# Under-rack transport robot, 1,000 kg

## Who needs it and why
Factories and warehouses move loaded racks with hand trucks and forklifts. They want a low driverless carrier that drives under a rack, lifts it and takes it away. The rack must keep its heading while the carrier turns, because aisles are too narrow to swing it.

## What it must fit
- Racks: underside 290 mm above the floor, 1,150 mm clear between the legs both ways. The carrier must be able to turn round between them.
- Station gates: 750 mm wide.
- Code labels on the floor and under the middle of each rack. It reads both while centred under the rack.
- The site's 48 V battery system.

## Targets
- Payload 1,000 kg, its centre up to 200 mm off the middle and 500 mm above the rack's underside.
- Rack feet at least 20 mm off the floor; full lift within 10 s.
- Quarter turn between rack and carrier within 4 s.
- At least 1.4 m/s laden; braking distance 1.5 m at most.
- All wheels keep contact over 10 mm dips and humps.
- 8 hours a charge: 40% laden travel and 30% empty travel at 1 m/s, the rest waiting.
- Mass under 220 kg, for the workshop's lifting table.
- One technician changes the battery in 15 minutes with hand tools.

## Surroundings and safety
- Dry indoor concrete floors, with people on foot nearby.
- Safety functions to PL d; an emergency stop within reach on either side.

## Volume, cost, maker
- 200 a year; a mid-priced product.
- The maker is a small vehicle builder working mainly in plate and sheet.
- There is no budget for hardened moulding tools, and no machine takes a complete chassis.

---

**A flat machine inside a circle**

The rack sets two limits. Its underside is at 290 mm, so I want the load plate at 260 mm when lowered. Its legs leave 1,150 mm, and the body has to turn between them. A rounded rectangle 954 x 652 mm over the bumpers sweeps a circle of 1,009 mm, which leaves 70 mm all round. The stop buttons make the width 663 mm, so the 750 mm gate is clear.

Two driven wheels on the middle line turn the body on the spot. Steered drive units would do it too, but add two steering motors. Turning on the spot also lets me put one safety scanner at the front: the robot turns round under the rack and leaves forwards.

**Keeping the drive wheels pressed down**

Laden, the robot weighs about 1,170 kg. A stop at 0.7 m/s² needs 820 N from the floor, and at a friction of 0.5 that asks 1.6 kN on the drive wheels. Rigidly mounted wheels lose contact in a dip. Springs strong enough for 1.6 kN would leave the empty robot, which weighs only 1.7 kN, almost nothing on its casters. So the wheel load has to come from the payload.

On each side a rocker carries the front caster 85 mm ahead of its pivot and the drive wheel 245 mm behind it. A lever carries the rear caster, and its fork presses on the rocker above the axle. The drive wheels then get about 85/330 = 26% of what the pivots carry. The casters trail by 32 mm, which moves that share between 53/298 = 18% and 117/362 = 32% at each pivot. The rockers swing 3° each way, 12.8 mm at the axle, between polyurethane buffers.

The pivots stand 245 mm ahead of and behind the middle. With the load 200 mm forward, the rear pair keeps 92 kg of payload and about 77 kg of body, 1.66 kN. A 1.0 m/s² stop would take off 1,000 N x 0.73 m / 0.49 m = 1.49 kN. That would leave only 0.17 kN against tipping. So I hold the robot to 1.4 m/s, laden or empty, and its controlled starts and stops to 0.7 m/s², which takes off 1.04 kN. If the power fails at speed, the spring brakes stop it alone. With 2.4 N m each, 2 x 2.4 x 18 / 0.09 = 960 N would make 0.82 m/s² before drag. I take 1.5 N m, which gives 600 N, or 0.51 m/s². Drag in wheels and reducers, estimated at 220 N, brings that to 0.70 m/s².

Each wheel has a 750 W servo and an 18:1 reducer nested in the rim. Torque is 2.39 x 18 x 0.93 = 40 N m, which gives 889 N at two 180 mm wheels, or 0.76 m/s² before rolling drag. Braking asks 37 N m a wheel, against a peak of 100. At 3,000 rpm the speed is 1.57 m/s. The bought casters are rated at 600 kg; I estimate 465 kg on the worst one in a 0.7 m/s² stop with the load straight ahead. A load set toward one corner brings it to about 580 kg; a 1.0 m/s² stop would make that 620. Where the caster behind it hangs free over a dip, it carries about 730 kg, and about 770 kg with the load set more to the side, which is too much. Casters rated at 900 kg must replace them; their room has to be worked out.

**Lifting an off-centre tonne**

Payload, plate and moving frame come to 10.4 kN. A flat scissor starting at 8° would need 10.4 / tan 8° = 74 kN from its actuator, and its arms would fill the middle. Four corner screws would need tying together. I choose one central ball screw, 63 x 10, with four 40 mm posts taking the tilt.

The labels lie on the centre line, so the screw is hollow, with a 42 mm bore. A floor camera stands in it 100 mm above the floor, and a rack camera on a mast above it looks up through a clear window. Its lens is at 207 mm, so a rack between 290 and 320 mm lies 83 to 113 mm away, inside its 70 to 150 mm range.

A load 200 mm off centre makes 1,962 N m. The bushes on each post are 86 mm apart, so each carries 1,962 / 0.086 / 4 = 5.7 kN. With a friction of 0.17, eight bushes add 7.8 kN, and the nut sees 18 kN. The 400 W servo, its 20:1 reducer and a 19:61 gear pair give about 20 kN rated. The stroke of 60 mm takes 7.7 s. A gimbal plate with crossed lands sits between nut and frame, so the nut takes thrust and no tilt.

A ball screw runs back under load, so the motor's brake holds it. There is no hand crank: if this drive fails with a rack up, a forklift has to lift the rack off, with a fork to each side of the body, where (1,150 - 663) / 2 = 243 mm are free. Where no forklift gets in, the rack has to be propped and unloaded.

**Turning beneath a still rack**

The plate rides on a crossed roller bearing of 160 x 295 mm. A 133-tooth ring gear above the bearing meets a 19-tooth pinion, driven by a second 400 W servo through 50:1. That gives 30 x 7 x 0.9 = 190 N m. A loaded rack 1.2 m square, set 200 mm off, has about 280 kg m² of inertia; it reaches 45°/s in 1.2 s, and a quarter turn takes 3.2 s. The drive travels up with the frame. Its cables pass a grommet set at mid-stroke height, so they flex only 30 mm each way.

**Plate, sheet and a few simple moulds**

At 200 a year the frame is laser-cut S355, tabbed together and welded. The shop can't mill a finished chassis, so the lift stands on four welded pads. Each is measured after welding and levelled with a shim of 0.5 to 1.5 mm.

The mass limit settles the big plates. The 15 mm top plate weighs about 22 kg in 6061 and would weigh 63 kg in steel. The lift base and the lifting frame are milled 6061 as well; two steel ribs stiffen the base. Posts, pins and gears are turned steel, ground, chromed or hobbed where they run.

The end covers are vacuum-formed ABS, which needs only a cheap tool and some draft. Hood and sides are folded aluminium. Tyres and bumpers are pressed in simple rubber moulds, and small housings are printed. Motors, reducers, screw, bearings, casters, scanner and most of the electronics are bought.

**Wires, stops and getting at things**

Cables pass the wheels in a 40 x 40 mm duct outside each rail. A PL d safety controller reads the scanner, both stop buttons, both bumpers and the wheel encoders, and it alone feeds the brakes. There is no scanner astern, so reversing is held to 0.1 m/s, where the rear bumper can guard. A carried rack's legs stand 98 mm beyond it, so reversing is locked with a rack up. The lift's low and high sensors are both on when it is down and both off when it is up; the control board passes their signals straight on, and the safety controller allows reversing only while both are on. Between a rack's legs the scanner's small field allows 0.3 m/s. When the robot turns on the spot in the open, its tail swings sideways, and neither scanner nor bumper guards the flanks there. A safe turning speed or sensors at the sides must be settled.

The running gear goes on the welded frame first, then the electronics on the floor plate. The lift is built on a bench and lowered in; the wheel drives follow from the sides, then trays, covers and top plate. The battery slides out astern after eight screws: four in the rear cover, two in the charging block, two in its own foot. The cameras drop out downward after two.

**Check against the brief**

- Payload 1,000 kg, 200 mm off: missed toward a corner. The lift has 20 kN against 18 kN at the nut, but with the load toward one corner and a caster hanging free over a dip I estimate up to 770 kg on one rated at 600.
- Under a 290 mm rack: met, 260 mm.
- Turning between legs: met, 1,009 mm. Gate: met, 663 mm.
- Code labels: met, 100 mm to the floor and 83 to 113 mm to the rack. 48 V supply: met in voltage; the buyer must say whether the site's chargers and plugs suit this battery.
- Rack feet 20 mm clear: 30 mm nominal. On a rack 1.2 m square I estimate 6 mm lost to tilt at a corner foot and 3 mm to plate bending, which leaves 21 mm on a flat floor. With both front casters in a 10 mm dip, the front pivots sink 10 x 245/330 = 7.4 mm and a foot 600 mm ahead of the middle 13 mm, which leaves 8 mm: missed there. Screw, posts and guides need about 12 mm more stroke. To be tested.
- Lift time: met, 7.7 s, and about 9.2 s with 12 mm more stroke.
- Quarter turn: 3.2 s by calculation; to be timed.
- Speed: met at 1.4 m/s, laden or empty, with nothing to spare.
- Braking: 1.4² / 1.4 = 1.40 m if the floor grips. The 0.10 m to spare is 0.07 s at full speed; the response times of controller and drives are still to be added up. With the load forward and the casters trailing I estimate that this asks a friction of about 0.42; a 1.0 m/s² stop would ask 0.6, which a dusty floor may not give. To be tested, also on the spring brakes alone: without the drag that I count on, they would take 1.4² / (2 x 0.51) = 1.9 m. Brakes of 2 N m would take 1.43 m without drag, and make 0.87 m/s² with it; I must first work out whether grip and tipping allow that.
- 10 mm dips and humps: met for the drive wheels, 12.8 mm at the axle. Missed for the casters: the four pivots sit on one stiff frame, so a caster can hang free over a dip on one side only. A balance beam would cure that but let a corner load tip. Can the buyer live with the free caster?
- 8 hours: 107 W for electronics, plus an estimated 235 W laden and 40 W empty, averages 213 W. 1,728 Wh / 213 W = 8.1 h, without lifts, turns and starts. There is no margin for those or for an aged battery. A 50 Ah battery must add 672 Wh and about 7 kg, which leaves 1,920 Wh when it has aged to 80%; its room has to be worked out. To be tested.
- Mass: estimated at 170 kg. Adding up the pieces gives nearer 194 kg; both pass 220, also with 7 kg more of battery. To be weighed with the stronger casters, which add to it.
- Battery change: eight screws and 17 kg, later 24; to be timed.
- PL d: designed for, to be certified. Stop buttons: one a side, but under a rack they lie about 240 mm inside its legs and 152 mm above the floor. Reach to be tested without a rack. Missed with one: nobody should reach under a moving rack, so a PL d radio stop must be added for those on foot; the room for its receiver has to be worked out.
- Cost: not costed, so a middling price isn't shown; parts and labour must be priced at 200 a year.

**A tonne among people, not yet safe**

The stronger casters, the 50 Ah battery, the radio stop and the longer stroke are not in the model that follows. All four hold up its release, and so do the choice of spring brakes, the guarding of the tail and the buyer's answer on the free caster.

design.py (build123d, millimetres) builds the pieces and their assembly, and ends with product, the parts list, where each made piece names the folder of its shop programs. Its other words: bodies: what moves as one, the first standing still; joins: how the copies of a body hold; joints: a tree, each at 0 in the pose drawn; stops: copies that meet at the end of a range; loops: pins that close a linkage; couples: gears, screws, belts and cables; rolls: how it runs on the floor; cables: drawn only; order: each copy with the way it comes from, and how far; show: about six seconds of the product at work; along: threaded on before the wire is fixed; carries: the load of its use; yearly: how many are made in a year; spec: the ratings, loads, sizes and flows of such a product; drives: what moves each axis; tools: tool points with their payload. Part 1 of 5:

FILE: design.py
"""Under-ride lifting robot for 1000 kg: two drive wheels on rockers, four casters, a ball screw lift and a turntable.

The front is toward -x, the left side toward -y; the origin lies on the floor between the drive wheels.
"""
import functools
import math

from build123d import *


# ---------------------------------------------------------------- standard sizes
PITCH = {3: 0.5, 4: 0.7, 5: 0.8, 6: 1, 8: 1.25, 10: 1.5, 20: 2.5}  # ISO metric coarse
CLEAR = {3: 3.4, 4: 4.5, 5: 5.5, 6: 6.6, 8: 9, 10: 11, 20: 22}  # ISO 273 medium
CAP_HEAD = {3: 5.5, 4: 7, 5: 8.5, 6: 10, 8: 13, 10: 16}  # ISO 4762
BUTTON_HEAD = {3: 5.7, 4: 7.6, 8: 14}  # ISO 7380
KEY_AF = {3: 2.5, 4: 3, 5: 4, 6: 5, 8: 6, 10: 8}
SMALL_KEY_AF = {3: 2, 4: 2.5, 5: 3, 6: 4, 8: 5, 10: 6, 20: 12}
SINK = {5: 11.2, 6: 13.5, 8: 18, 20: 40.5}  # countersinks for ISO 10642
SPOT = {5: (9.5, 5.5), 6: (11, 6.5), 8: (15, 9), 10: (17.5, 10.5)}  # counterbores: diameter, depth
CLINCH = {3: (4.2, 6.3, 1.5), 4: (5.4, 7.9, 2)}  # self-clinching nuts: hole, body, height
CLINCH_SHANK = 0.9
COARSE_M6 = 7  # ISO 273 coarse
PILOT_PLAY = 0.03  # off a spigot, H7/g6
LARGE_PILOT_PLAY = 0.15  # at the wide pilots of bolted discs and rings, H8/e8
RUN_PLAY = 0.04  # off every journal, f7
CHROME = 0.015  # a side, on the guide posts
LEAD_IN, EDGE_BREAK = 0.5, 0.5
DOWEL_D, DOWEL_L = 8, 24  # ISO 2338
SIDES = (-1, 1)  # left, right
LOW = (Align.CENTER, Align.CENTER, Align.MIN)
HIGH = (Align.CENTER, Align.CENTER, Align.MAX)


def ring(count, circle, start=0.0):
    """Points on a bolt circle."""
    turns = [math.radians(start + 360 * k / count) for k in range(count)]
    return [(circle / 2 * math.cos(a), circle / 2 * math.sin(a)) for a in turns]


def corners(x, y, about=(0, 0)):
    """Four points, x and y to each side of a middle; the left pair comes first."""
    return [(about[0] + i * x, about[1] + j * y) for j in SIDES for i in SIDES]


def moved_by(points, about):
    return [(about[0] + x, about[1] + y) for x, y in points]


def mirrored(half):
    """A line of points from its right half, which is given from the inside out."""
    return [(-u, v) for u, v in half[::-1]] + half


# ---------------------------------------------------------------- outside
BODY = (461, 325, 700, 100)  # in plan: half length, half width, radius of the bowed ends, corner radius
GROUND_CLEARANCE = 25
SKIRT_Z, BODY_TOP, BODY_EDGE_R = 61, 240, 5
SEAM_X, SEAM_GAP = 335, 1

PLATE = (458, 324, 700, 90)
PLATE_TOP, PLATE_T, PLATE_CHAMFER = 260, 15, 1
PLATE_Z = PLATE_TOP - PLATE_T
OPENING_D = 180
PLATE_BOLTS = ring(8, 285)
PLATE_DOWEL_ANGLE, PLATE_DOWEL_DEPTH, PLATE_DOWEL_SLOT_L = 22.5, 8, 10
PLATE_DOWELS = ring(2, 285, PLATE_DOWEL_ANGLE)  # the first stands in a hole of the plate, the second in a slot
PLATE_TAPS = [p for x in (110, 310) for y in (145, 275) for p in corners(x, y)]  # M5, for a load mat or fixture

COVER_T, COVER_DRAFT = 3, 3  # the top and the ledge fall toward the nose
SHOULDER_Z, LEDGE_Z, LEDGE_X, SHOULDER_R = 174, 188, 447, 8
BROW = [(393, 58), (415, 81), (400, 186), (366, 289), (352, 296), (346, 330)]  # upper front wall, from the notch outward; the third point lies on its bow
BROW_R = 6
NOTCH_W, NOTCH_Z, NOTCH_TOP, NOTCH_R, NOTCH_TOP_R = 117, 145, 228, 3, 10  # round corners
POCKET_W, POCKET_TOP, POCKET_R = 138, 109, 8
LIGHT_Y, LIGHT_Z, LIGHT_W, LIGHT_H, LIGHT_R = 253, 79.5, 92, 13, 3
LENS_PLAY, LENS_FLANGE, LENS_FLANGE_T, LED_T = 0.3, 3, 2, 2
COVER_SCREW_X, COVER_SCREW_YS = 361, (-210, -100, 100, 210)

HOOD_T, HOOD_ARCH_R, HOOD_CORNER_R = 1.5, 110, 30
HOOD_HEM_Z = 57  # it steps down from the covers, where the bumpers end
PATCH_X, PATCH_W, PATCH_TOP = 271, 100, 188  # where the hood leaves the side plates bare
HOOD_GAP = 3  # round the gear guard
FLANGE_SCREW_Y = 306
HOOD_SCREWS = [(x, s * FLANGE_SCREW_Y) for s in SIDES for x in (-270, -90, 90, 270)]
BOW_SCREWS = [p for x in (304, 324) for p in corners(x, FLANGE_SCREW_Y)]
BOW_HEAD_HOLE = 10
LOW_HEAD, HOOD_SCREW_L = (8, 0.9), 8  # 4.1 under the lowered plate, which 1000 kg set 200 off centre press down by 2.8 at most there

SHEET_T, SHEET_R = 2, 2
SIDE_Y = BODY[1] - HOOD_T  # outer face of the side plates
SIDE_TOP = BODY_TOP - HOOD_T
SIDE_FOOT, SIDE_FLANGE, ARCH_R, ARCH_RISE = 25, 28, 100, 5
SIDE_SCREWS = [(x, s * 308) for s in SIDES for x in (-220, -130, 130, 220)]
DRIVER_HOLE = 8  # in the top flange, over each of them
CONTROL_Z, STOP_X, BUTTON_XS = 152, -285, (253, 293)  # on the left; the right side is the same, turned round
CUP_D, CUP_LIP_D, CUP_LIP_T, CUP_FLOOR_D, CUP_DEPTH, CUP_T = 58, 62, 1, 34, 31, 2.5
BUTTON_HOLE = 22.3  # IEC 60947-5-1, 22 mm

BUMPER = (477, 326, 716, 90)
BUMPER_H, BUMPER_DEPTH, BUMPER_WALL, BUMPER_ROOF, BUMPER_EDGE_R = 26, 26, 4, 2.5, 5
BUMPER_RAIL_H, BUMPER_RAIL_T, BUMPER_RAIL_END = 20, 3, 345
STRIP_H, STRIP_T, STRIP_END, STRIP_L = 14, 15, 356, 700  # it fills the room between wall and rail; STRIP_L lies along its middle
STRIP_LEAD_Y, STRIP_LEAD_HOLE = 102, 7
LEAD_NOTCH_W, LEAD_NOTCH_R, LEAD_NOTCH_DRAFT = 10, 3, 5

LIDAR_X, LIDAR_Z, LIDAR_W, LIDAR_BASE_H, LIDAR_H, LIDAR_HEAD_D = -425, 146, 60, 49, 86, 44
LIDAR_SCREWS = [(-15, s * 22) for s in SIDES]
LIDAR_SOCKETS = {"data": (-13, 12), "outputs": (13, 12), "fields": (0, 34)}  # M12, at its back
CAMERA_X, CAMERA_Z, CAMERA_SIZE, CAMERA_EYES = -443, 88, (23, 46, 24), 23
CAMERA_SCREW_Y, BEZEL_SCREW_Y = 10, 38
BEZEL_PLAY, BEZEL_WALL, BEZEL_THROAT, BEZEL_BOSS_D, BEZEL_PILOT = 0.5, 3, (52, 30), 9, 2.3
BEZEL_RIM, BEZEL_RIM_R = 4, 1.5

WHEEL_D, WHEEL_W, WHEEL_Y, TYRE_EDGE_R = 180, 45, 279, 4  # WHEEL_Y: its inner face
AXLE_Z = WHEEL_D / 2
RIM_D, RIM_BORE, DISC_D, DISC_T, DISC_SUNK = 154, 122, 150, 12, 1
DISC_Y = WHEEL_Y + WHEEL_W - DISC_SUNK - DISC_T
RIM_SCREWS, HUB_SCREWS = ring(8, 136), ring(6, 68)
RIM_THREAD = 12
RIM_GROOVE_ZS, RIM_GROOVE_W, RIM_GROOVE_DEPTH = (10, 24), 6, 2  # they key the tread
OUTPUT_SPIGOT_D, OUTPUT_SPIGOT_H = 50, 3

# ---------------------------------------------------------------- frame and running gear
BASE_T, FRAME_T, WELD_GAP = 5, 6, 0.2
DECK_Z = GROUND_CLEARANCE + BASE_T  # top of the base plate
WHEEL_NOTCH, ROCKER_NOTCH = (93, 274), (52, 238)  # half length, inner edge
RAIL_Y, RAIL_BROW_X, RAIL_KNEE_Z, RAIL_CHIN_Z = 216, 150, 125, 55
RAIL_TAIL = (235, 398, 128, 172)  # it carries a service bracket over the rear caster: root, end, underside, top
MOTOR_WINDOW = (58, 149)  # half width, top
RAIL_WINDOWS, RAIL_WINDOW_D = [(x, 192) for x in (-90, -35, 20, 90)] + [(-155, 160), (155, 180), (-105, 75), (105, 70), (-195, 115)], 44
BEAM_X, BEAM_H, BEAM_T, MOUSE_HOLE = 150, 55, 10, 16
TAB_L, TAB_H, RAIL_TAB_XS, BEAM_TAB_Y = 30, 4, (-110, 200), 120  # tabs that stand in slots of the base plate for welding
CORNER_GUSSET, CORNER_GUSSET_TIP = (86, 62), 16  # along the rail and the cross beam; it leads the twist of a lug's rib into the beam
CASTER_X, CASTER_Y, CASTER_H, CASTER_WELL_D = 330, 219, 100, 158
CASTER_PLATE, CASTER_PLATE_W, CASTER_PLATE_T, CASTER_BOLTS = 90, 100, 10, corners(33, 38)
CASTER_D, CASTER_W, CASTER_GAP, CASTER_TRAIL, CASTER_AXLE_D, CASTER_EDGE_R = 75, 25, 12, 32, 20, 5
CASTERS = corners(CASTER_X, CASTER_Y)
# On each side a rocker carries the front caster and the drive wheel, and a lever the rear caster; the lever's fork bears on the rocker
# over the axle. So the frame stands on four pivots, and both ends of it press the drive wheels down.
PIVOT_X, PIVOT_Z, PIN_D, ROCKER_SWING = 245, 90, 25, 3
LUG_Y, LUG_T, LUG_R, LUG_W, LUG_CORNER_R = 265, 12, 24, 44, 15
RIB_X, RIB_W, RIB_H = 226, 40, 20  # ties a lug to the rail, under the hub and clear of the caster
KEEPER_THREAD = 11  # M6, across the pin
PIVOT_BUSH = (25, 28, 16.5, 35, 1.5)  # bore, outside, length, flange, flange thickness
SHIM = (25, 35, 1)  # DIN 988; chosen from 0.1 to 2 thick, to suit the welded fork
HUB_D, HUB_COLLAR_D, HUB_END_PLAY, BOSS_R = 40, 48, 0.2, 30
HUB_INSET = SHIM[2] + HUB_END_PLAY + PIVOT_BUSH[4]
HUB_Y = RAIL_Y + FRAME_T + HUB_INSET
HUB_L = LUG_Y - HUB_INSET - HUB_Y
SHELF_T, SHELF_X, SHELF_LIP = 12, 275, (8, 14)  # SHELF_X: its root; the lip under it: length, height
SHELF_TOP = CASTER_H + SHELF_T
NOSE_X, NOSE_TIP_H, NOSE_CREST_X, NOSE_TOP, NOSE_R = 368, 8, 300, 136, 20  # the rib that runs out over a shelf
ARM_Y, ARM_T, ARM_TOP, ARM_WAIST, ARM_HAUNCH, ARM_RING_R = 245, 15, 115, (160, 98), 42, 65  # its waist passes under the low sensor: from, to
ARM_TOE_X, ARM_TOE_H = 94, 22
BUFFER_D, BUFFER_H, BUFFER_X = 20, 15, 82  # one under the rocker's toe, one over it
BUFFERS = [(BUFFER_X, s * (ARM_Y + ARM_T / 2)) for s in SIDES]
BUFFER_GAP = round((BUFFER_X + BUFFER_D / 2 + PIVOT_X) * math.tan(math.radians(ROCKER_SWING)), 1)
ARM_Z = DECK_Z + BUFFER_H + BUFFER_GAP  # the rocker's underside
STOP_TAB_W, STOP_TAB_T = 24, 12
STOP_TAB_Z = ARM_Z + ARM_TOE_H + BUFFER_GAP + BUFFER_H
LEVER_Y, LEVER_T, FORK_X = ARM_Y - ARM_T, 10, 21  # the fork reaches so far to each side of the axle
LEVER_BELLY = [(-FORK_X, 134), (70, 141), (96, 141), (150, 128), (PIVOT_X - BOSS_R, 128)]  # over the wheel motor, the stop tab and the riding cables
LEVER_BACK = [(PIVOT_X - BOSS_R, 186), (FORK_X, 178), (-FORK_X, 173)]  # under the cable duct
LEVER_HOLES, LEVER_HOLE_D = [(x, 158) for x in (45, 195)], 8  # on its neutral line: they hold it down for milling, and hang it for coating
LINK_Z, LINK_EAR_R = 152, 14
LINK_PIN_D, LINK_SPIGOT_D, LINK_PRESS, LINK_HEAD = 14, 12, 0.04, (18, 3)
BLOCK, BLOCK_R, BLOCK_W, BLOCK_PLAY, BLOCK_END_PLAY = 20, 1, 14.5, 0.1, 0.5  # greased bronze; it slides 6.5 each way under 1.8 kN at most

# servo motors to the usual 80 and 60 flanges: frame, pilot, bolt circle, screw, shaft, shaft length, lengths of stator, brake and encoder
WHEEL_SERVO = (80, 70, 90, 5, 19, 35, 88, 29, 18)
LIFT_SERVO = (60, 50, 70, 4, 14, 30, 72, 28, 20)
SERVO_FLANGE_T, SERVO_PILOT_H, SERVO_SOCKET_H, ENCODER_SOCKET_W = 8, 3, 14, 22
REDUCER_D, REDUCER_FLANGE_T, REDUCER_REAR, REDUCER_NOSE = 100, 10, 17, 37
REDUCER_SCREWS = ring(8, 115, 22.5)
REDUCER_Y = ARM_Y + ARM_T
MOTOR_PLAY = 1  # where the wheel motor passes through the rocker
WHEEL_RATIO, LIFT_RATIO, TURN_RATIO = 18, 20, 50
ANGLE_CUBE, ANGLE_INPUT, TURN_NOSE = 60, 50, 52
ANGLE_PILOT_D, ANGLE_SCREWS = 40, ring(4, 52, 45)
SHAFT_L, SHAFT_SHOULDER, KEY_L, KEY_Z = 36, 6, 25, 8
# output shafts, keyed to DIN 6885 A: diameter, key, depth of its seat, floor of the hub's keyway from the axis, the pinion's hub
LIFT_SHAFT, TURN_SHAFT = (14, 5, 3, 9.3, 32), (20, 6, 3.5, 12.8, 38)

# ---------------------------------------------------------------- lift and turntable
STROKE, OVERTRAVEL = 60, 2
MODULE, BACKLASH, PINION_TEETH, SCREW_GEAR_TEETH, RING_GEAR_TEETH = 2.5, 0.12, 19, 61, 133
LIFT_PINION_X = -MODULE * (PINION_TEETH + SCREW_GEAR_TEETH) / 2
TURN_PINION_X = MODULE * (PINION_TEETH + RING_GEAR_TEETH) / 2
PINION_W, PINION_HUB_H = 20, 12

PAD, PAD_AT = (90, 138, 5), (101, 141)  # four pads on the base plate, under the posts and the ribs' ends
PAD_SHIM_T = 1  # chosen from 0.5 to 1.5 thick for each pad, so that all four are level after welding
PAD_SCREWS = [(31, -18), (-34, 4), (-34, 52)]  # from a pad's middle, outward
LIFT_BASE, LIFT_BASE_T, LIFT_BASE_R = (294, 420), 20, 24
LIFT_BASE_Z = DECK_Z + PAD[2] + PAD_SHIM_T
LIFT_BASE_TOP = LIFT_BASE_Z + LIFT_BASE_T
LIFT_BASE_NOTCH, LIFT_BASE_HOLE, PINION_POCKET = (50, 102), 124, (40, 4)
LIFT_BASE_SCREWS = [p for x, y in moved_by(PAD_SCREWS, PAD_AT) for p in corners(x, y)]
LIFT_BASE_DOWELS = [(-128, 35), (128, -35)]
CABLE_GROOVE = 2  # under the lift base, as wide as the beam's mouse hole: a USB plug passes
LIFT_RIB, LIFT_RIB_Y, LIFT_RIB_CREST, LIFT_RIB_END_H = (276, 12, 50), 90, 100, 20  # two steel ribs bridge the lift base's waist
LIFT_RIB_SCREW_XS, LIFT_RIB_THREAD = (-125, -45, 0, 45, 125), 13
LIFT_RIB_SCREWS = [(x, s * LIFT_RIB_Y) for s in SIDES for x in LIFT_RIB_SCREW_XS]
FOOT_BEARING, FOOT_RECESS = (80, 165, 22), 13
FOOT_SEAT_D = FOOT_BEARING[1] + LARGE_PILOT_PLAY  # the ring is centred by its countersunk screws
FOOT_Z = LIFT_BASE_TOP - FOOT_RECESS
FOOT_OUTER_SCREWS, FOOT_INNER_SCREWS = ring(8, 148, 22.5), ring(8, 100)
SCREW_GEAR_Z = FOOT_Z + FOOT_BEARING[2]
SCREW_GEAR_H, SCREW_GEAR_BORE, SCREW_GEAR_SPIGOT, SCREW_GEAR_PAD, SCREW_GEAR_RECESS = 19, 60, 5, 1, 2
BALL_SCREW_D, BALL_SCREW_BORE, LEAD, BALL_SCREW_TOP = 63, 42, 10, 233
BALL_SCREW_FLANGE = (114, 10)
BALL_SCREW_Z = SCREW_GEAR_Z + SCREW_GEAR_H - SCREW_GEAR_RECESS
NUT_D, NUT_BELOW, NUT_ABOVE, NUT_FLANGE, NUT_SCREWS = 90, 26, 44, (125, 15), ring(4, 108, 45)
NUT_WAY_D = NUT_D + 2  # the nut floats in the gimbal plate and in the lifting frame
GIMBAL, GIMBAL_T, GIMBAL_R, GIMBAL_LAND = 126, 30, 20, (12, 1)  # the lands: width, height; 120 MPa in the bore at 18 kN
SHOULDER_SCREW = (10, 50, 8, 13, 16, 7)  # ISO 7379: shoulder, its length, thread, its length, head, its height
SHOULDER_NECK = (6.25, 2.8)
CUSHION = (10, 20, 2.5)  # rubber washers under their heads, squeezed to 2
MOUNT_T, MOUNT_TOP, MOUNT_LEG_Y, MOUNT_FOOT_Y, MOUNT_X = 5, 92, 55, 82, (-40, 34)
MOUNT_SCREWS = [(x, s * 73) for s in SIDES for x in (-25, 18)]

# The posts take the whole tilting moment: 1000 kg set 200 off centre gives 5.7 kN a bush and 18 kN at the nut,
# and tilts the plate by 4 to 5 mrad lowered and 5 to 7 raised.
POSTS = corners(110, 170)
POST_D, POST_FOOT_D, POST_SEAT, POST_TOP, POST_ROOT = 40, 60, 8, 229, 1
POST_SCREW, POST_FOOT_THREAD, POST_TOP_THREAD = 20, 32, 20  # at 110 kN of preload the foot stays shut to 930 N m, of 490 asked; M8 at the top
POST_Z = LIFT_BASE_TOP - POST_SEAT
POST_JOURNAL = POST_D - RUN_PLAY - 2 * CHROME
CARRIER_Z, CARRIER_T = 155, 20  # the lifting frame, lowered; so thick over the gimbal plate and the drives
CARRIER_TOP = CARRIER_Z + CARRIER_T
CHEEK_H, CHEEK_Y = 20, 65  # it is deeper by so much to each side of them, from the slewing ring out to the guides
CHEEK_Z = CARRIER_Z - CHEEK_H
NUT_Z = CARRIER_Z - GIMBAL_T  # top of the nut's flange
CARRIER_LOBE_R, CARRIER_NOSE_R, CARRIER_BLEND_R = 42, 46, 15
CARRIER_WAIST = (48, 106)  # the wheel motors swing up into it: half length, inner edge
GUIDE_BUSH = (40, 44, 20)
GUIDE_D, GUIDE_TAIL_D, GUIDE_BELOW, GUIDE_FLANGE, GUIDE_SCREWS = 58, 54, 76, (84, 8), ring(4, 71, 45)
GUIDE_WELL_D, GUIDE_THREAD = 50, 20
GUIDE_WELL_Z = POST_TOP - STROKE - OVERTRAVEL  # its floor meets the stop washer
POST_SHOULDER_Z = CHEEK_Z - GUIDE_BELOW - OVERTRAVEL
STOP_WASHER_D, STOP_WASHER_T = 48, 8  # 110 MPa at the 30 kN to which the drive limits the lift

SLEW, SLEW_PITCH, SLEW_ROLLER = (160, 295, 35), 227.5, 14
SLEW_INNER_SCREWS, SLEW_OUTER_SCREWS = ring(12, 184), ring(12, 270, 7.5)
RING_GEAR_T, RING_GEAR_SKIRT, RING_GEAR_BORE = 22, 3, 246
RING_GEAR_Z = PLATE_Z - RING_GEAR_T
RING_GEAR_SEAT_D, SEAT_SPIGOT_D = SLEW[1] + LARGE_PILOT_PLAY, SLEW[0] - LARGE_PILOT_PLAY
SLEW_Z = RING_GEAR_Z - SLEW[2]
SEAT_D, SEAT_BORE, SEAT_RECESS, SEAT_SPIGOT = 206, 148, 2, 4
SEAT_Z = CARRIER_TOP - SEAT_RECESS
TURN_FACE_Z = 203
SLEEVE_D, SLEEVE_BORE, SLEEVE_LID, SLEEVE_RECESS, SLEEVE_SCREWS, SLEEVE_THREAD = 82, 61, 5, 2, ring(4, 73), 15
SLEEVE_Z = CARRIER_TOP - SLEEVE_RECESS
FLAG_AT, FLAG_L = ring(1, 310, 7 * 360 / RING_GEAR_TEETH)[0], 35  # a dowel that hangs from the ring gear, behind a tooth, marks the turntable's zero
CAP_D, CAP_SPIGOT, CAP_BORE = 176, 10, 144
WINDOW_D, WINDOW_T, WINDOW_TOP, WINDOW_SUNK, WINDOW_PLAY = 170, 3, 240, 0.5, 0.4  # sunk under the cap's rim; the play, a side, lets it grow with heat
CAP_SPIGOT_D = SLEW[0] - 0.3  # free to cock when it is pulled at one edge
PULLER_AT, PULLER_THREAD = ring(1, 157, 225)[0], 9  # M6
O_RING, O_RING_Z, O_RING_GROOVE_D, O_RING_GROOVE_W = (156, 2), -5, 156.4, 2.8  # squeezed by a tenth, and greased
GUARD_R, GUARD_NOSE_R, GUARD_T, GUARD_CORNER_R, GUARD_TOP = 171, 48, 2, 4, PLATE_Z - 2  # outside, at its floor
GUARD_SCREWS, GUARD_THREAD, GUARD_KEY_HOLE = corners(84, 84), 10, 8
GUARD_HOLES = [((0, 0), SEAT_D + 2), ((TURN_PINION_X, 0), SLEEVE_D + 2), (FLAG_AT, 24)]
TURN_SET_SCREW_Z = TURN_FACE_Z + SHAFT_SHOULDER + PINION_HUB_H / 2
SENSOR_D, SENSOR_L, SENSOR_GAP, SENSOR_NUT_T = 12, 45, 1, 6  # M12 x 1
SENSOR_LEAD = 3  # each lift sensor switches so far before its end of the stroke
# Each looks at a guide housing on the right. Low comes on when the front one's flange arrives. High sees the rear one's tail all the way up
# and goes off as its end passes, so that a broken wire stops the lift too. Place along x, height, and radius of what each looks at:
LIFT_SENSOR_AIMS = [(POSTS[-2][0], CHEEK_Z - GUIDE_FLANGE[1] + SENSOR_LEAD, GUIDE_FLANGE[0] / 2), (POSTS[-1][0], CHEEK_Z - GUIDE_BELOW + STROKE - SENSOR_LEAD, GUIDE_TAIL_D / 2)]
LIFT_SENSORS = [(x, z) for x, z, _ in LIFT_SENSOR_AIMS]
MOTOR_CABLE_D = 12  # shielded drag-chain cable, 4 x 2.5 + 2 x 0.5 mm2
RIDING_CABLES = [(-13, 4), (0, MOTOR_CABLE_D), (13, 5)]  # zero sensor, turn motor and its encoder, side by side: x from the pinion, diameter
CLAMP, CLAMP_SCREWS, CLAMP_PINCH = (52, 20, 18), [(-21, 0), (21, 0)], 0.5  # presses the motor's two against the turn reducer
CLAMP_THREAD = 9  # M4
CLAMP_TOP = TURN_FACE_Z - TURN_NOSE - ANGLE_CUBE
CLAMP_CABLE_Z = CLAMP_TOP - MOTOR_CABLE_D / 2
GROMMET, GROMMET_AT = (40, 46, 2), (TURN_PINION_X, CLAMP_CABLE_Z + STROKE / 2)  # hole, lips, their thickness; it grips all three in the right rail

# ---------------------------------------------------------------- electrics
EAR_T = 3
BATTERY, BATTERY_X, BATTERY_Z = (184, 280, 155), 337, 58  # it slides out over the rear bumper
BATTERY_EAR, BATTERY_SCREWS = (14, 26), [(99, s * 93) for s in SIDES]  # an ear to each side of the charging block
BATTERY_WALL_Y, BATTERY_FOOT_Y, BATTERY_TRAY_END, BATTERY_TRAY_SCREWS = 110, 133, 70, corners(50, 124)
BATTERY_WINDOW = (130, 170)  # in the base plate, closed by the tray
STRAP_X, STRAP_W, STRAP_FOOT_Y, STRAP_SCREWS, BATTERY_PLAY = -78, 32, 162, corners(8, 153), 0.5
FOAM, FOAM_SQUEEZED = (26, 260, 3), 2  # under the strap
TRAY_X, TRAY_L, TRAY_Y, TRAY_TOP, TRAY_FOOT = -260, 170, 130, 162, 20
TRAY_SCREWS = [(x, s * 142) for s in SIDES for x in (-20, 70)]
TRAY_WINDOW = (130, 80, 103)  # length, height, middle above the floor
BRACKET_T, BRACKET_W, BRACKET_FOOT_X, BRACKET_NOSE_X = 3, 96, -386, -454
BRACKET_X = CAMERA_X + CAMERA_SIZE[0]  # its front face
BRACKET_SCREWS = [(-398, s * 35) for s in SIDES]
BRACKET_CABLE_HOLE = 10
# a service bracket stands square to the rear cover on each rail's tail: the isolator on the left, the socket for a hand charger on the right
SERVICE_ANGLE, SERVICE_Z, SERVICE_H, SERVICE_W, SERVICE_FOOT_X, SERVICE_HOLE, SERVICE_WINDOW_D = 16, 150, 110, 50, 380, 30, 50
SERVICE_SCREWS, SERVICE_CASE_SCREWS, SERVICE_POSTS = [(389, SERVICE_Z + s * 13) for s in SIDES], [(0, s * 28) for s in SIDES], [(0, s * 46) for s in SIDES]
COVER_POST = (4, 15, 7)  # standoff: thread, height, across flats
SERVICE_R = BODY[2] - COVER_T - COVER_POST[1]
SERVICES = [Pos(BODY[0] - BODY[2], 0) * Rot(0, 0, s * SERVICE_ANGLE) * Pos(SERVICE_R, 0) for s in SIDES]
SERVICE_CASE, SERVICE_FLANGE, KNOB_D, KNOB_H = (44, 44, 60), (44, 66, 6), 28, 16
DUCT, DUCT_X, DUCT_Z, DUCT_WALL, DUCT_SLOT, DUCT_SCREW_X = (210, 40, 40), -35, 212, 1.5, 16, 90  # on the outer face of each rail
DUCT_SCREWS = [(DUCT_X + s * DUCT_SCREW_X, DUCT_Z) for s in SIDES]
RAIL_TAPS = DUCT_SCREWS + SERVICE_SCREWS
# units on mounting ears: size of the case, screws, places
DRIVE, DRIVE_SCREWS, DRIVES = (150, 80, 38), corners(80, 28), [(-255, s * 85) for s in SIDES]
DRIVE_SOCKETS, SOCKET_H = [(x, s * 20) for s in SIDES for x in (60, 36, 12, -12, -36, -60)], 8
CONVERTER, CONVERTER_SCREWS, CONVERTER_AT = (90, 60, 28), [(-50, 0), (50, 0)], (-255, 0)
SWITCHGEAR_Y = -270  # in the bay behind the left wheel, open from above
CONTACTOR, CONTACTOR_SCREWS, CONTACTORS = (38, 36, 55), [(0, -22.5), (0, 22.5)], [(x, SWITCHGEAR_Y) for x in (157, 117)]
CONTACTOR_STUD_Y, CONTACTOR_COIL_X = 12, 13
FUSE, FUSE_SCREWS, FUSE_AT = (22, 30, 30), [(0, -20), (0, 20)], (188, SWITCHGEAR_Y)
GUSSET_FUSE_AT = (18, 31)  # the resistor's fuse stands on the corner gusset next to the right drive
GUSSET_TAPS, GUSSET_THREAD = moved_by(FUSE_SCREWS, GUSSET_FUSE_AT), 8
RESISTOR, RESISTOR_SCREWS, RESISTOR_AT = (86, 60, 40), [(-48, 0), (48, 0)], (149, 262)
COMPUTER, COMPUTER_SCREWS, COMPUTER_AT = (130, 110, 42), corners(70, 40), (TRAY_X, -70)
SAFETY, SAFETY_SCREWS, SAFETY_AT = (130, 56, 24), [(-70, -22), (70, 22)], (TRAY_X, 19)
RADIO, RADIO_SCREWS, RADIO_AT = (50, 70, 24), [(0, -40), (0, 40)], (-388, 102)
ANTENNA_D, ANTENNA_L, ANTENNA_Y = 10, 90, 22
SPEAKER, SPEAKER_SCREWS, SPEAKER_AT = (50, 50, 30), [(0, -30), (0, 30)], (-345, 0)
SPEAKER_HOLES, SPEAKER_HOLE_D = [(0, 0), *ring(6, 28)], 8
# the floor camera stands in the hollow screw, 100 above the floor, and sees a circle of 120 through its funnel
FLOOR_CAMERA, FLOOR_CAMERA_Z, FLOOR_CAMERA_SCREWS = (38, 24, 36), 100, [(0, s * 15.5) for s in SIDES]
HOLDER_MOUTH_D, HOLDER_EAR_W, HOLDER_NECK_Z, HOLDER_LENS_D, HOLDER_WALL, HOLDER_SCREWS = 86, 18, 76, 22, 2.3, [(0, s * 72) for s in SIDES]
HOLDER_PLAY = 2  # round it, in the base plate's window
USB_X, USB_SOCKET, USB_WAY_W = -14.5, (2.6, 8.4, 6), 14  # USB-C: the socket in the camera's underside, and room for a plug of 6.5 x 12.4
# the rack camera stands on a mast over the floor camera, and looks up the screw's axis through the cap's window
RACK_CAMERA, RACK_CAMERA_Z, RACK_CAMERA_SCREWS, RACK_LIGHT = (34, 22), 185, [(s * 13, 0) for s in SIDES], (10, 19, 2)
MAST_PLAY, MAST_FOOT_H, MAST_LEG_H, MAST_DECK_T, MAST_PEG_D, MAST_PEG_H = 0.3, 19, 34, 6, 3.6, 2
MAST_POST_W, MAST_POST_GAP, MAST_RECESS, MAST_PILOT_L = 14, 18, 2, 13  # the USB plug stands between the posts
MAST_SCREW_L, MAST_DRIVER_W = 32, 7.2  # through its feet, and through the rack camera
RACK_LEAD_WAY, HOLDER_EYE_Z, HOLDER_EYE_H, HOLDER_EYE_THROAT = 4.4, 4.5, 7, 3.4  # for the rack camera's 4 mm lead
FLANGE_NOTCHES = [(s * 6.8, -s * (FLOOR_CAMERA[1] + RACK_LEAD_WAY) / 2) for s in SIDES]  # in the floor camera's flange: the lead rises through the first, the mast's peg stands in the second
RACK_LEAD_R, RACK_LEAD_ANGLE = math.hypot(*FLANGE_NOTCHES[0]), math.degrees(math.atan2(*FLANGE_NOTCHES[0][::-1]))
CHARGER, CHARGER_SCREWS, CHARGER_AT = (14, 120, 76), [(0, -67), (0, 67)], (439, 0)
CONTACT, CONTACT_Y = (2, 44, 26), 30
BOARD_T, STANDOFF_H, BOARD_HOLE, BOARD_CORNER_R = 1.6, 10, 3.2, 3
CONTROL_BOARD, CONTROL_BOARD_SCREWS, CONTROL_BOARD_AT = (150, 70), corners(70, 30), (TRAY_X, 88)
POWER_BOARD, POWER_BOARD_SCREWS, POWER_BOARD_AT = (60, 90), corners(25, 40), (-384, -98)
UNIT_TAPS = [p for screws, places in ((DRIVE_SCREWS, DRIVES), (CONTACTOR_SCREWS, CONTACTORS), (CONVERTER_SCREWS, [CONVERTER_AT]), (RADIO_SCREWS, [RADIO_AT]), (FUSE_SCREWS, [FUSE_AT]),
                                      (RESISTOR_SCREWS, [RESISTOR_AT]), (SPEAKER_SCREWS, [SPEAKER_AT])) for at in places for p in moved_by(screws, at)] + BRACKET_SCREWS
REAR_TAPS = moved_by(CHARGER_SCREWS, CHARGER_AT)
SHEET_TAPS = SIDE_SCREWS + moved_by(TRAY_SCREWS, (TRAY_X, 0)) + moved_by(BATTERY_TRAY_SCREWS, (BATTERY_X, 0))
BASE_TAPS = {4: UNIT_TAPS + REAR_TAPS + SHEET_TAPS, 3: moved_by(POWER_BOARD_SCREWS, POWER_BOARD_AT), 5: moved_by(STRAP_SCREWS, (BATTERY_X + STRAP_X, 0)), 6: BUFFERS, 8: LIFT_BASE_SCREWS}
TRAY_NUTS = {4: moved_by(COMPUTER_SCREWS, (0, COMPUTER_AT[1])) + moved_by(SAFETY_SCREWS, (0, SAFETY_AT[1])), 3: moved_by(CONTROL_BOARD_SCREWS, (0, CONTROL_BOARD_AT[1]))}


# ================================================================ sketches and features that many pieces use
@functools.cache
def plan(shape, inset=0.0):
    """Straight sides, bowed ends and round corners."""
    half_length, half_width, bow, corner = (size - inset for size in shape)
    centre = half_length - bow
    x = centre + math.sqrt(bow ** 2 - half_width ** 2)
    with BuildSketch() as outline:
        with BuildLine():
            for s in SIDES:
                ThreePointArc((s * x, -half_width), (s * half_length, 0), (s * x, half_width))
                Line((-x, s * half_width), (x, s * half_width))
        make_face()
        fillet(outline.vertices(), corner)
    return outline.sketch


def band(shape, outer, inner, beyond):
    """The strip between two insets of a plan, at the front, ahead of x = -beyond."""
    with BuildSketch() as strip:
        add(plan(shape, outer))
        add(plan(shape, inner), mode=Mode.SUBTRACT)
        split(bisect_by=Plane.YZ.offset(-beyond), keep=Keep.BOTTOM)
    return strip.sketch


def chamfered(profile):
    """The corners (r, z) of a turned profile; a third number is the chamfer at that corner."""
    points = []
    for k, (r, z, *size) in enumerate(profile):
        for other in (profile[k - 1], profile[(k + 1) % len(profile)]) if size else ():
            step = size[0] / math.dist((r, z), other[:2])
            points.append((r + (other[0] - r) * step, z + (other[1] - z) * step))
        if not size:
            points.append((r, z))
    return points


def turned(profile):
    """Half section of a round piece, to revolve about z."""
    with BuildSketch(Plane.XZ) as section:
        with BuildLine():
            Polyline(*chamfered(profile), close=True)
        make_face()
    return section.sketch


def tube(bore, outside, start, end):
    return turned([(bore / 2, start), (outside / 2, start), (outside / 2, end), (bore / 2, end)])


def folded(fold):
    """Section of a bent sheet: plane, corners of its middle line, thickness and inside radius."""
    plane, path, thickness, radius = fold
    with BuildSketch(plane) as section:
        with BuildLine():
            FilletPolyline(*path, radius=radius + thickness / 2)
        trace(line_width=thickness)
    return section.sketch


def gear_outline(teeth):
    """Involute spur teeth of 20 degrees, the first on +x."""
    pitch, angle = MODULE * teeth / 2, math.radians(20)
    base, root, tip = pitch * math.cos(angle), pitch - 1.25 * MODULE, pitch + MODULE
    start = max(base, root)

    def flank(r, tooth, side):
        roll = math.acos(min(base / r, 1))
        half = (math.pi * MODULE / 2 - BACKLASH) / (2 * pitch) + math.tan(angle) - angle - math.tan(roll) + roll
        a = 2 * math.pi * tooth / teeth + side * half
        return r * math.cos(a), r * math.sin(a)

    with BuildSketch() as outline:
        edges = []
        for k in range(teeth):
            for side in SIDES:
                edges.append(Edge.make_three_point_arc(*(flank(r, k, side) for r in (start, (start + tip) / 2, tip))))
                if root < start:
                    edges.append(Edge.make_line(flank(root, k, side), flank(start, k, side)))
            edges += [Edge.make_line(flank(tip, k, -1), flank(tip, k, 1)), Edge.make_line(flank(root, k, 1), flank(root, k + 1, -1))]
        add(Face(Wire(edges)))
    return outline.sketch


def tip_radius(teeth):
    return MODULE * (teeth + 2) / 2


def face_at(z, up=1):
    """Places on a level face that looks up or down."""
    return lambda x, y: Location((x, y, z), (0 if up > 0 else 180, 0, 0))


def holes(points, d, z=0.0, depth=None, up=1):
    """Holes from the face at z, right through unless they have a depth."""
    with Locations(*[face_at(z, up)(*p) for p in points]):
        if depth:
            Cylinder(d / 2, depth, align=HIGH, mode=Mode.SUBTRACT)
        else:
            Hole(d / 2)


def blind_threads(points, size, z, depth, up=1):
    """Tapped holes, with the core drilled three pitches deeper."""
    holes(points, size, z, depth, up)
    holes(points, round(size - PITCH[size], 1), z, depth + 3 * PITCH[size], up)


def counterbores(points, size, z, up=1):
    holes(points, CLEAR[size])
    holes(points, SPOT[size][0], z, SPOT[size][1], up)


def countersinks(points, size, z, up=1):
    holes(points, CLEAR[size])
    with Locations(*[face_at(z, up)(*p) for p in points]):
        Cone(CLEAR[size] / 2, SINK[size] / 2, (SINK[size] - CLEAR[size]) / 2, align=HIGH, mode=Mode.SUBTRACT)


def seat(points, d, z, depth, up=1):
    """Bores with a lead-in, from the face at z."""
    holes(points, d, z, depth, up)
    with Locations(*[face_at(z, up)(*p) for p in points]):
        Cone(d / 2, d / 2 + LEAD_IN, LEAD_IN, align=HIGH, mode=Mode.SUBTRACT)


def arch(width, top, radius, middle=0.0):
    """An opening with round upper corners that is open below."""
    with BuildSketch() as opening:
        with Locations((middle, top)):
            RectangleRounded(width, 2 * top, radius, align=(Align.CENTER, Align.MAX))
    return opening.sketch


# ================================================================ welded frame
def tabs(xs, top):
    """Tabs under a plate's lower edge."""
    with BuildSketch() as sketch:
        with Locations(*[(x, top) for x in xs]):
            Rectangle(TAB_L, TAB_H, align=(Align.CENTER, Align.MAX))
    return sketch.sketch


RAIL_SLOTS = [(x, s * (RAIL_Y + FRAME_T / 2)) for x in RAIL_TAB_XS for s in SIDES]


def base_plate_outline():
    """With the windows that a hand reaches from below."""
    with BuildSketch() as outline:
        add(plan(BODY, HOOD_T))
        for half, inner in (WHEEL_NOTCH, ROCKER_NOTCH):
            with Locations(*[(0, s * BODY[1]) for s in SIDES]):
                RectangleRounded(2 * half, 2 * (BODY[1] - inner), 2 * FRAME_T, mode=Mode.SUBTRACT)
        add(holder_flange(HOLDER_PLAY), mode=Mode.SUBTRACT)
        with Locations((BATTERY_X, 0)):
            RectangleRounded(*BATTERY_WINDOW, 2 * FRAME_T, mode=Mode.SUBTRACT)
        with Locations(*CASTERS):
            Circle(CASTER_WELL_D / 2, mode=Mode.SUBTRACT)
    return outline.sketch


def make_base_plate():
    slots = [(RAIL_SLOTS, TAB_L, FRAME_T), (corners(BEAM_X + BEAM_T / 2, BEAM_TAB_Y), BEAM_T, TAB_L), (corners(RIB_X, LUG_Y + LUG_T / 2), TAB_L, LUG_T)]
    with BuildPart() as plate:
        extrude(base_plate_outline(), BASE_T)
        chamfer(plate.edges().group_by(Axis.Z)[0], EDGE_BREAK)
        with BuildSketch():
            for points, length, width in slots:
                with Locations(*points):
                    Rectangle(length + WELD_GAP, width + WELD_GAP)
        extrude(amount=BASE_T, mode=Mode.SUBTRACT)
        holes(moved_by(SPEAKER_HOLES, SPEAKER_AT), SPEAKER_HOLE_D)
        holes(LIFT_BASE_DOWELS, DOWEL_D)
        for size, points in BASE_TAPS.items():
            holes(points, size)
    return plate.part


RAIL_PIVOTS = [(s * PIVOT_X, PIVOT_Z) for s in SIDES]


def make_side_rail():
    """Drawn flat: y is the height above the floor. It bridges the drive motor from pivot to pivot, and its ends are cut back for the casters."""
    foot, end, (root, tail, low, high) = RIB_X + RIB_W / 2, PIVOT_X + LUG_W / 2, RAIL_TAIL
    rear = [(foot, DECK_Z), (foot, RAIL_CHIN_Z), (end, RAIL_CHIN_Z + end - foot)]
    with BuildPart() as rail:
        with BuildSketch() as outline:
            with BuildLine():
                Polyline(*mirrored(rear), (end, low), (tail, low), (tail, high), (root, high), (RAIL_BROW_X, SIDE_TOP), (-RAIL_BROW_X, SIDE_TOP), (-end, RAIL_KNEE_Z), close=True)
            make_face()
            fillet(outline.vertices().filter_by_position(Axis.Y, DECK_Z + 1, SIDE_TOP), FRAME_T)
            add(arch(2 * MOTOR_WINDOW[0], MOTOR_WINDOW[1], 2 * FRAME_T), mode=Mode.SUBTRACT)
            with Locations((BUFFER_X, STOP_TAB_Z)):
                Rectangle(STOP_TAB_W + WELD_GAP, STOP_TAB_T + WELD_GAP, align=(Align.CENTER, Align.MIN), mode=Mode.SUBTRACT)
            add(tabs(RAIL_TAB_XS, DECK_Z))
        extrude(amount=FRAME_T)
        holes(RAIL_WINDOWS, RAIL_WINDOW_D)
        holes(RAIL_PIVOTS, PIN_D)
        holes([GROMMET_AT], GROMMET[0])
        holes(LIFT_SENSORS, SENSOR_D)
        holes(RAIL_TAPS, 4)
    return rail.part


def make_cross_beam():
    """Drawn flat: x runs across the robot, y is the height above the base plate."""
    with BuildPart() as beam:
        with BuildSketch():
            Rectangle(2 * RAIL_Y, BEAM_H, align=(Align.CENTER, Align.MIN))
            add(arch(MOUSE_HOLE, MOUSE_HOLE / 2 + 2, MOUSE_HOLE / 4), mode=Mode.SUBTRACT)
            add(tabs([s * BEAM_TAB_Y for s in SIDES], 0))
        extrude(amount=BEAM_T)
    return beam.part


def make_corner_gusset():
    """Its square corner lies at the origin, clipped to clear the weld of rail and beam."""
    (length, width), tip = CORNER_GUSSET, CORNER_GUSSET_TIP
    with BuildPart() as gusset:
        with BuildSketch():
            Polygon((tip / 2, 0), (length, 0), (length, tip), (tip, width), (0, width), (0, tip / 2), align=None)
        extrude(amount=RIB_H)
        blind_threads(GUSSET_TAPS, 4, RIB_H, GUSSET_THREAD)
    return gusset.part

def lug_outline():
    """About the pivot; its foot leans toward -x, away from the caster."""
    foot, lean = DECK_Z - PIVOT_Z, RIB_X - PIVOT_X
    with BuildSketch() as outline:
        Polygon((lean - LUG_W / 2, foot), (lean + LUG_W / 2, foot), (LUG_W / 2, -LUG_R), (LUG_W / 2, LUG_R), (-LUG_W / 2, LUG_R), align=None)
        fillet(outline.vertices().filter_by_position(Axis.Y, foot + 1, LUG_R), LUG_CORNER_R)
        add(tabs([lean], foot))
    return outline.sketch


KEEPER_IN_LUG = Location((0, LUG_R, LUG_T / 2), (-90, 0, 0))


def make_pivot_lug():
    with BuildPart() as lug:
        extrude(lug_outline(), LUG_T)
        Hole(PIN_D / 2)
        with Locations(KEEPER_IN_LUG):
            Cylinder(CLEAR[6] / 2, LUG_R, align=HIGH, mode=Mode.SUBTRACT)
    return lug.part


RIB_L = LUG_Y - RAIL_Y - FRAME_T


def make_lug_rib():
    with BuildPart() as rib:
        Box(RIB_W, RIB_L - WELD_GAP, RIB_H, align=LOW)
    return rib.part


def make_stop_tab():
    """About the buffer that hangs from it; its root stands in the rail, toward -y."""
    root = BUFFERS[1][1] - RAIL_Y
    with BuildPart() as tab:
        with BuildSketch():
            Circle(STOP_TAB_W / 2)
            Rectangle(STOP_TAB_W, root, align=(Align.CENTER, Align.MAX))
        extrude(amount=STOP_TAB_T)
        Hole(6 / 2)
    return tab.part


def pad_outline():
    with BuildSketch() as outline:
        RectangleRounded(*PAD[:2], FRAME_T)
    return outline.sketch


def make_lift_pad():
    with BuildPart() as pad:
        extrude(pad_outline(), PAD[2])
        holes(PAD_SCREWS, 8)
    return pad.part


def make_pad_shim():
    with BuildPart() as shim:
        extrude(pad_outline(), PAD_SHIM_T)
        holes(PAD_SCREWS, CLEAR[8])
    return shim.part


def make_caster_shelf():
    """Its root points to +x from the caster's axis."""
    with BuildPart() as shelf:
        with BuildSketch():
            with Locations((-CASTER_PLATE / 2, 0)):
                RectangleRounded(CASTER_X - SHELF_X + CASTER_PLATE / 2, CASTER_PLATE_W, 3, align=(Align.MIN, Align.CENTER))
        extrude(amount=SHELF_T)
        holes(CASTER_BOLTS, 8)
    return shelf.part


BUMPER_RAIL_INSET = BUMPER_DEPTH - BUMPER_WALL - BUMPER_RAIL_T
STRIP_LEAD_Z = BUMPER_RAIL_H / 2


def make_bumper_rail():
    with BuildPart() as rail:
        extrude(band(BUMPER, BUMPER_RAIL_INSET, BUMPER_RAIL_INSET + BUMPER_RAIL_T, BUMPER_RAIL_END), BUMPER_RAIL_H)
        with Locations(Location((-BUMPER[0], STRIP_LEAD_Y, STRIP_LEAD_Z), (0, 90, 0))):
            Hole(STRIP_LEAD_HOLE / 2)
    return rail.part


# ================================================================ rockers and wheels
def motor_way():
    """The wheel motor's corners and sockets, which pass through the reducer's seat: the gear motor comes out sideways."""
    frame = WHEEL_SERVO[0]
    with BuildSketch() as way:
        RectangleRounded(frame + 2 * MOTOR_PLAY, frame + 2 * MOTOR_PLAY, 0.12 * frame + MOTOR_PLAY)
        RectangleRounded(frame / 2 + SERVO_SOCKET_H + 2 * MOTOR_PLAY, ENCODER_SOCKET_W + 2 * MOTOR_PLAY, 2, align=(Align.MAX, Align.CENTER))
    return way.sketch


LIP_X, LIP_Z = SHELF_X + SHELF_LIP[0], CASTER_H - SHELF_LIP[1]
CHIN = (PIVOT_X + BOSS_R * math.cos(math.radians(45)), PIVOT_Z - BOSS_R * math.sin(math.radians(45)))
NOSE = [(PIVOT_X, PIVOT_Z), CHIN, (LIP_X, LIP_Z), (LIP_X, SHELF_TOP), (NOSE_X, SHELF_TOP), (NOSE_X, SHELF_TOP + NOSE_TIP_H)]  # from a pivot out over its shelf: x and height


def shelf_slot(end):
    """Takes the root of the caster shelf at the front (-1) or rear (1)."""
    with BuildSketch() as slot:
        with Locations((end * CASTER_X, SHELF_TOP)):
            Rectangle(2 * (CASTER_X - SHELF_X), SHELF_T + WELD_GAP, align=(Align.CENTER, Align.MAX))
    return slot.sketch


def make_rocker_arm():
    """Drawn flat about the axle: the drive wheel behind the pivot, a rib over the caster shelf ahead of it, an ear for the link pin, a toe between two buffers."""
    toe_top = ARM_Z + ARM_TOE_H
    with BuildPart() as arm:
        with BuildSketch() as outline:
            with Locations((0, -AXLE_Z)):
                Polygon((-NOSE_CREST_X, NOSE_TOP), *((-x, z) for x, z in NOSE[:1:-1]), (-PIVOT_X - BOSS_R / 2, ARM_Z), (-ARM_WAIST[1], ARM_Z), (-ARM_HAUNCH, AXLE_Z - ARM_HAUNCH), (0, ARM_Z), (ARM_TOE_X, ARM_Z), (ARM_TOE_X, toe_top),
                        (0, toe_top), (-ARM_HAUNCH, AXLE_Z + ARM_HAUNCH), *((-x, ARM_TOP) for x in ARM_WAIST[::-1]), (-PIVOT_X, NOSE_TOP), align=None)
            Circle(ARM_RING_R)
            with Locations((0, LINK_Z - AXLE_Z)):
                Circle(LINK_EAR_R)
            fillet(outline.vertices(), 3)
            with Locations((-PIVOT_X, PIVOT_Z - AXLE_Z)):
                Circle(BOSS_R)
            add(Pos(0, -AXLE_Z) * shelf_slot(-1), mode=Mode.SUBTRACT)
            add(motor_way(), mode=Mode.SUBTRACT)
        extrude(amount=ARM_T)
        holes([(0, 0)], REDUCER_D)
        holes([(-PIVOT_X, PIVOT_Z - AXLE_Z)], HUB_D + WELD_GAP)
        holes([(0, LINK_Z - AXLE_Z)], LINK_SPIGOT_D)
        holes(REDUCER_SCREWS, 6)
    return arm.part


def nosed(*corners_on):
    """A boss round the rear pivot with a rib over the caster shelf, and further corners back to the boss; y is the height above the floor."""
    with BuildSketch() as outline:
        Polygon(*NOSE, *corners_on, (PIVOT_X - BOSS_R, PIVOT_Z), align=None)
        fillet(outline.vertices().filter_by_position(Axis.Y, SHELF_TOP + 1, SIDE_TOP).filter_by_position(Axis.X, 1, NOSE_X - 1), NOSE_R)
        with Locations((PIVOT_X, PIVOT_Z)):
            Circle(BOSS_R)
            Circle((HUB_D + WELD_GAP) / 2, mode=Mode.SUBTRACT)
        add(shelf_slot(1), mode=Mode.SUBTRACT)
    return outline.sketch


def make_shelf_gusset():
    """Carries a caster's shelf along its length. It is lapped on the lever's outer face or, turned round, on the rocker's inner face."""
    with BuildPart() as gusset:
        extrude(nosed((NOSE_CREST_X, NOSE_TOP), (PIVOT_X, NOSE_TOP), (PIVOT_X - BOSS_R, ARM_TOP)), ARM_T)
    return gusset.part


def fork_slot(stock=0.0):
    with BuildSketch() as slot:
        with Locations((FORK_X - stock, LINK_Z)):
            RectangleRounded(3 * FORK_X, BLOCK + BLOCK_PLAY - 2 * stock, 4, align=(Align.MAX, Align.CENTER))
    return slot.sketch


def lever_outline(stock=0.0):
    with BuildSketch() as outline:
        add(nosed(*LEVER_BACK, *LEVER_BELLY))
        add(fork_slot(stock), mode=Mode.SUBTRACT)
    return outline.sketch


def make_caster_lever():
    """Carries the rear caster; its fork slides over the block on the rocker."""
    with BuildPart() as lever:
        extrude(lever_outline(), LEVER_T)
        holes(LEVER_HOLES, LEVER_HOLE_D)
    return lever.part


LINK_JOURNAL_L = BLOCK_W + BLOCK_END_PLAY
LINK_PIN_PROFILE = [(0, -LINK_JOURNAL_L - LINK_HEAD[1]), (LINK_HEAD[0] / 2, -LINK_JOURNAL_L - LINK_HEAD[1], LEAD_IN), (LINK_HEAD[0] / 2, -LINK_JOURNAL_L), ((LINK_PIN_D - RUN_PLAY) / 2, -LINK_JOURNAL_L),
                    ((LINK_PIN_D - RUN_PLAY) / 2, 0), ((LINK_SPIGOT_D + LINK_PRESS) / 2, 0), ((LINK_SPIGOT_D + LINK_PRESS) / 2, ARM_T - 1, LEAD_IN), (0, ARM_T - 1)]


def make_link_pin():
    """Pressed into the rocker's ear up to its shoulder, which lies on z = 0."""
    with BuildPart() as pin:
        revolve(turned(LINK_PIN_PROFILE), Axis.Z)
    return pin.part


def make_slide_block():
    with BuildPart() as block:
        with BuildSketch():
            RectangleRounded(BLOCK, BLOCK, BLOCK_R)
            Circle(LINK_PIN_D / 2, mode=Mode.SUBTRACT)
        extrude(amount=BLOCK_W)
    return block.part


HUB_PROFILE = [(PIVOT_BUSH[1] / 2, 0, 1), (HUB_COLLAR_D / 2, 0, 1), (HUB_COLLAR_D / 2, LEVER_Y - HUB_Y), (HUB_D / 2, LEVER_Y - HUB_Y), (HUB_D / 2, HUB_L, LEAD_IN), (PIVOT_BUSH[1] / 2, HUB_L, 1)]


def make_rocker_hub():
    with BuildPart() as hub:
        revolve(turned(HUB_PROFILE), Axis.Z)
    return hub.part


PIN_L = LUG_Y + LUG_T - RAIL_Y
PIN_PROFILE = [(0, 0), ((PIN_D - RUN_PLAY) / 2, 0, 1), ((PIN_D - RUN_PLAY) / 2, PIN_L, LEAD_IN), (0, PIN_L)]
KEEPER_IN_PIN = Location((0, PIN_D / 2, PIN_L - LUG_T / 2), (-90, 0, 0))


def make_pivot_pin():
    """It goes in from outside; a screw through the lug holds it."""
    with BuildPart() as pin:
        revolve(turned(PIN_PROFILE), Axis.Z)
        with Locations(KEEPER_IN_PIN):
            Cylinder(6 / 2, KEEPER_THREAD, align=HIGH, mode=Mode.SUBTRACT)
            Cylinder((6 - PITCH[6]) / 2, KEEPER_THREAD + 3 * PITCH[6], align=HIGH, mode=Mode.SUBTRACT)
    return pin.part


RIM_SEAT_Z = DISC_Y - WHEEL_Y
RIM_PROFILE = [(RIM_BORE / 2, 0, 1), (RIM_D / 2, 0), (RIM_D / 2, WHEEL_W), (DISC_D / 2, WHEEL_W, LEAD_IN), (DISC_D / 2, RIM_SEAT_Z), (RIM_BORE / 2, RIM_SEAT_Z, LEAD_IN)]


def rim_groove(z):
    return tube(RIM_D - 2 * RIM_GROOVE_DEPTH, RIM_D, z - RIM_GROOVE_W / 2, z + RIM_GROOVE_W / 2)


def make_wheel_rim():
    """Its outside is grooved and knurled, then blasted and primed for the tread."""
    with BuildPart() as rim:
        revolve(turned(RIM_PROFILE), Axis.Z)
        for z in RIM_GROOVE_ZS:
            revolve(rim_groove(z), Axis.Z, mode=Mode.SUBTRACT)
        blind_threads(RIM_SCREWS, 5, RIM_SEAT_Z, RIM_THREAD)
    return rim.part


def make_tyre():
    with BuildPart() as tyre:
        revolve(tube(RIM_D, WHEEL_D, 0, WHEEL_W), Axis.Z)
        fillet(tyre.edges().filter_by(GeomType.CIRCLE).group_by(SortBy.RADIUS)[-1], TYRE_EDGE_R)
        for z in RIM_GROOVE_ZS:
            revolve(rim_groove(z), Axis.Z)
    return tyre.part


DISC_RECESS = OUTPUT_SPIGOT_H + 1
DISC_PROFILE = [(0, DISC_RECESS), (OUTPUT_SPIGOT_D / 2, DISC_RECESS), (OUTPUT_SPIGOT_D / 2, 0, LEAD_IN), ((DISC_D - LARGE_PILOT_PLAY) / 2, 0, 1), ((DISC_D - LARGE_PILOT_PLAY) / 2, DISC_T, LEAD_IN), (0, DISC_T)]


def make_wheel_disc():
    with BuildPart() as disc:
        revolve(turned(DISC_PROFILE), Axis.Z)
        counterbores(RIM_SCREWS, 5, DISC_T)
        counterbores(HUB_SCREWS, 6, DISC_T)
    return disc.part


# ================================================================ lift
def lift_base_outline():
    with BuildSketch() as outline:
        RectangleRounded(*LIFT_BASE, LIFT_BASE_R)
        with Locations(*[(0, s * LIFT_BASE[1] / 2) for s in SIDES]):  # room for the drive motors to swing
            RectangleRounded(2 * LIFT_BASE_NOTCH[0], LIFT_BASE[1] - 2 * LIFT_BASE_NOTCH[1], 10, mode=Mode.SUBTRACT)
        Circle(LIFT_BASE_HOLE / 2, mode=Mode.SUBTRACT)
    return outline.sketch


def make_lift_base():
    with BuildPart() as base:
        extrude(lift_base_outline(), LIFT_BASE_T)
        seat([(0, 0)], FOOT_SEAT_D, LIFT_BASE_T, FOOT_RECESS)
        seat(POSTS, POST_FOOT_D, LIFT_BASE_T, POST_SEAT)
        holes([(LIFT_PINION_X, 0)], PINION_POCKET[0], LIFT_BASE_T, PINION_POCKET[1])
        countersinks(POSTS, POST_SCREW, 0, up=-1)
        countersinks(FOOT_OUTER_SCREWS + LIFT_RIB_SCREWS, 6, 0, up=-1)
        holes(LIFT_BASE_SCREWS, CLEAR[8])
        holes(moved_by(MOUNT_SCREWS, (LIFT_PINION_X, 0)), 6)
        holes(LIFT_BASE_DOWELS, DOWEL_D)
        holes(HOLDER_SCREWS, 4)
        Box(LIFT_BASE[0], MOUSE_HOLE, CABLE_GROOVE, align=(Align.MAX, Align.CENTER, Align.MIN), mode=Mode.SUBTRACT)
    return base.part


def lift_rib_outline(stock=0.0):
    """y is the height above the lift base; the lower edge is milled flat."""
    end, crest = LIFT_RIB[0] / 2, LIFT_RIB_CREST / 2
    with BuildSketch() as outline:
        Polygon((-end, -stock), (end, -stock), (end, LIFT_RIB_END_H), (crest, LIFT_RIB[2]), (-crest, LIFT_RIB[2]), (-end, LIFT_RIB_END_H), align=None)
        fillet(outline.vertices().filter_by_position(Axis.Y, 1, LIFT_RIB[2]), FRAME_T)
    return outline.sketch


LIFT_RIB_TAPS = [Location((x, 0, LIFT_RIB[1] / 2), (90, 0, 0)) for x in LIFT_RIB_SCREW_XS]
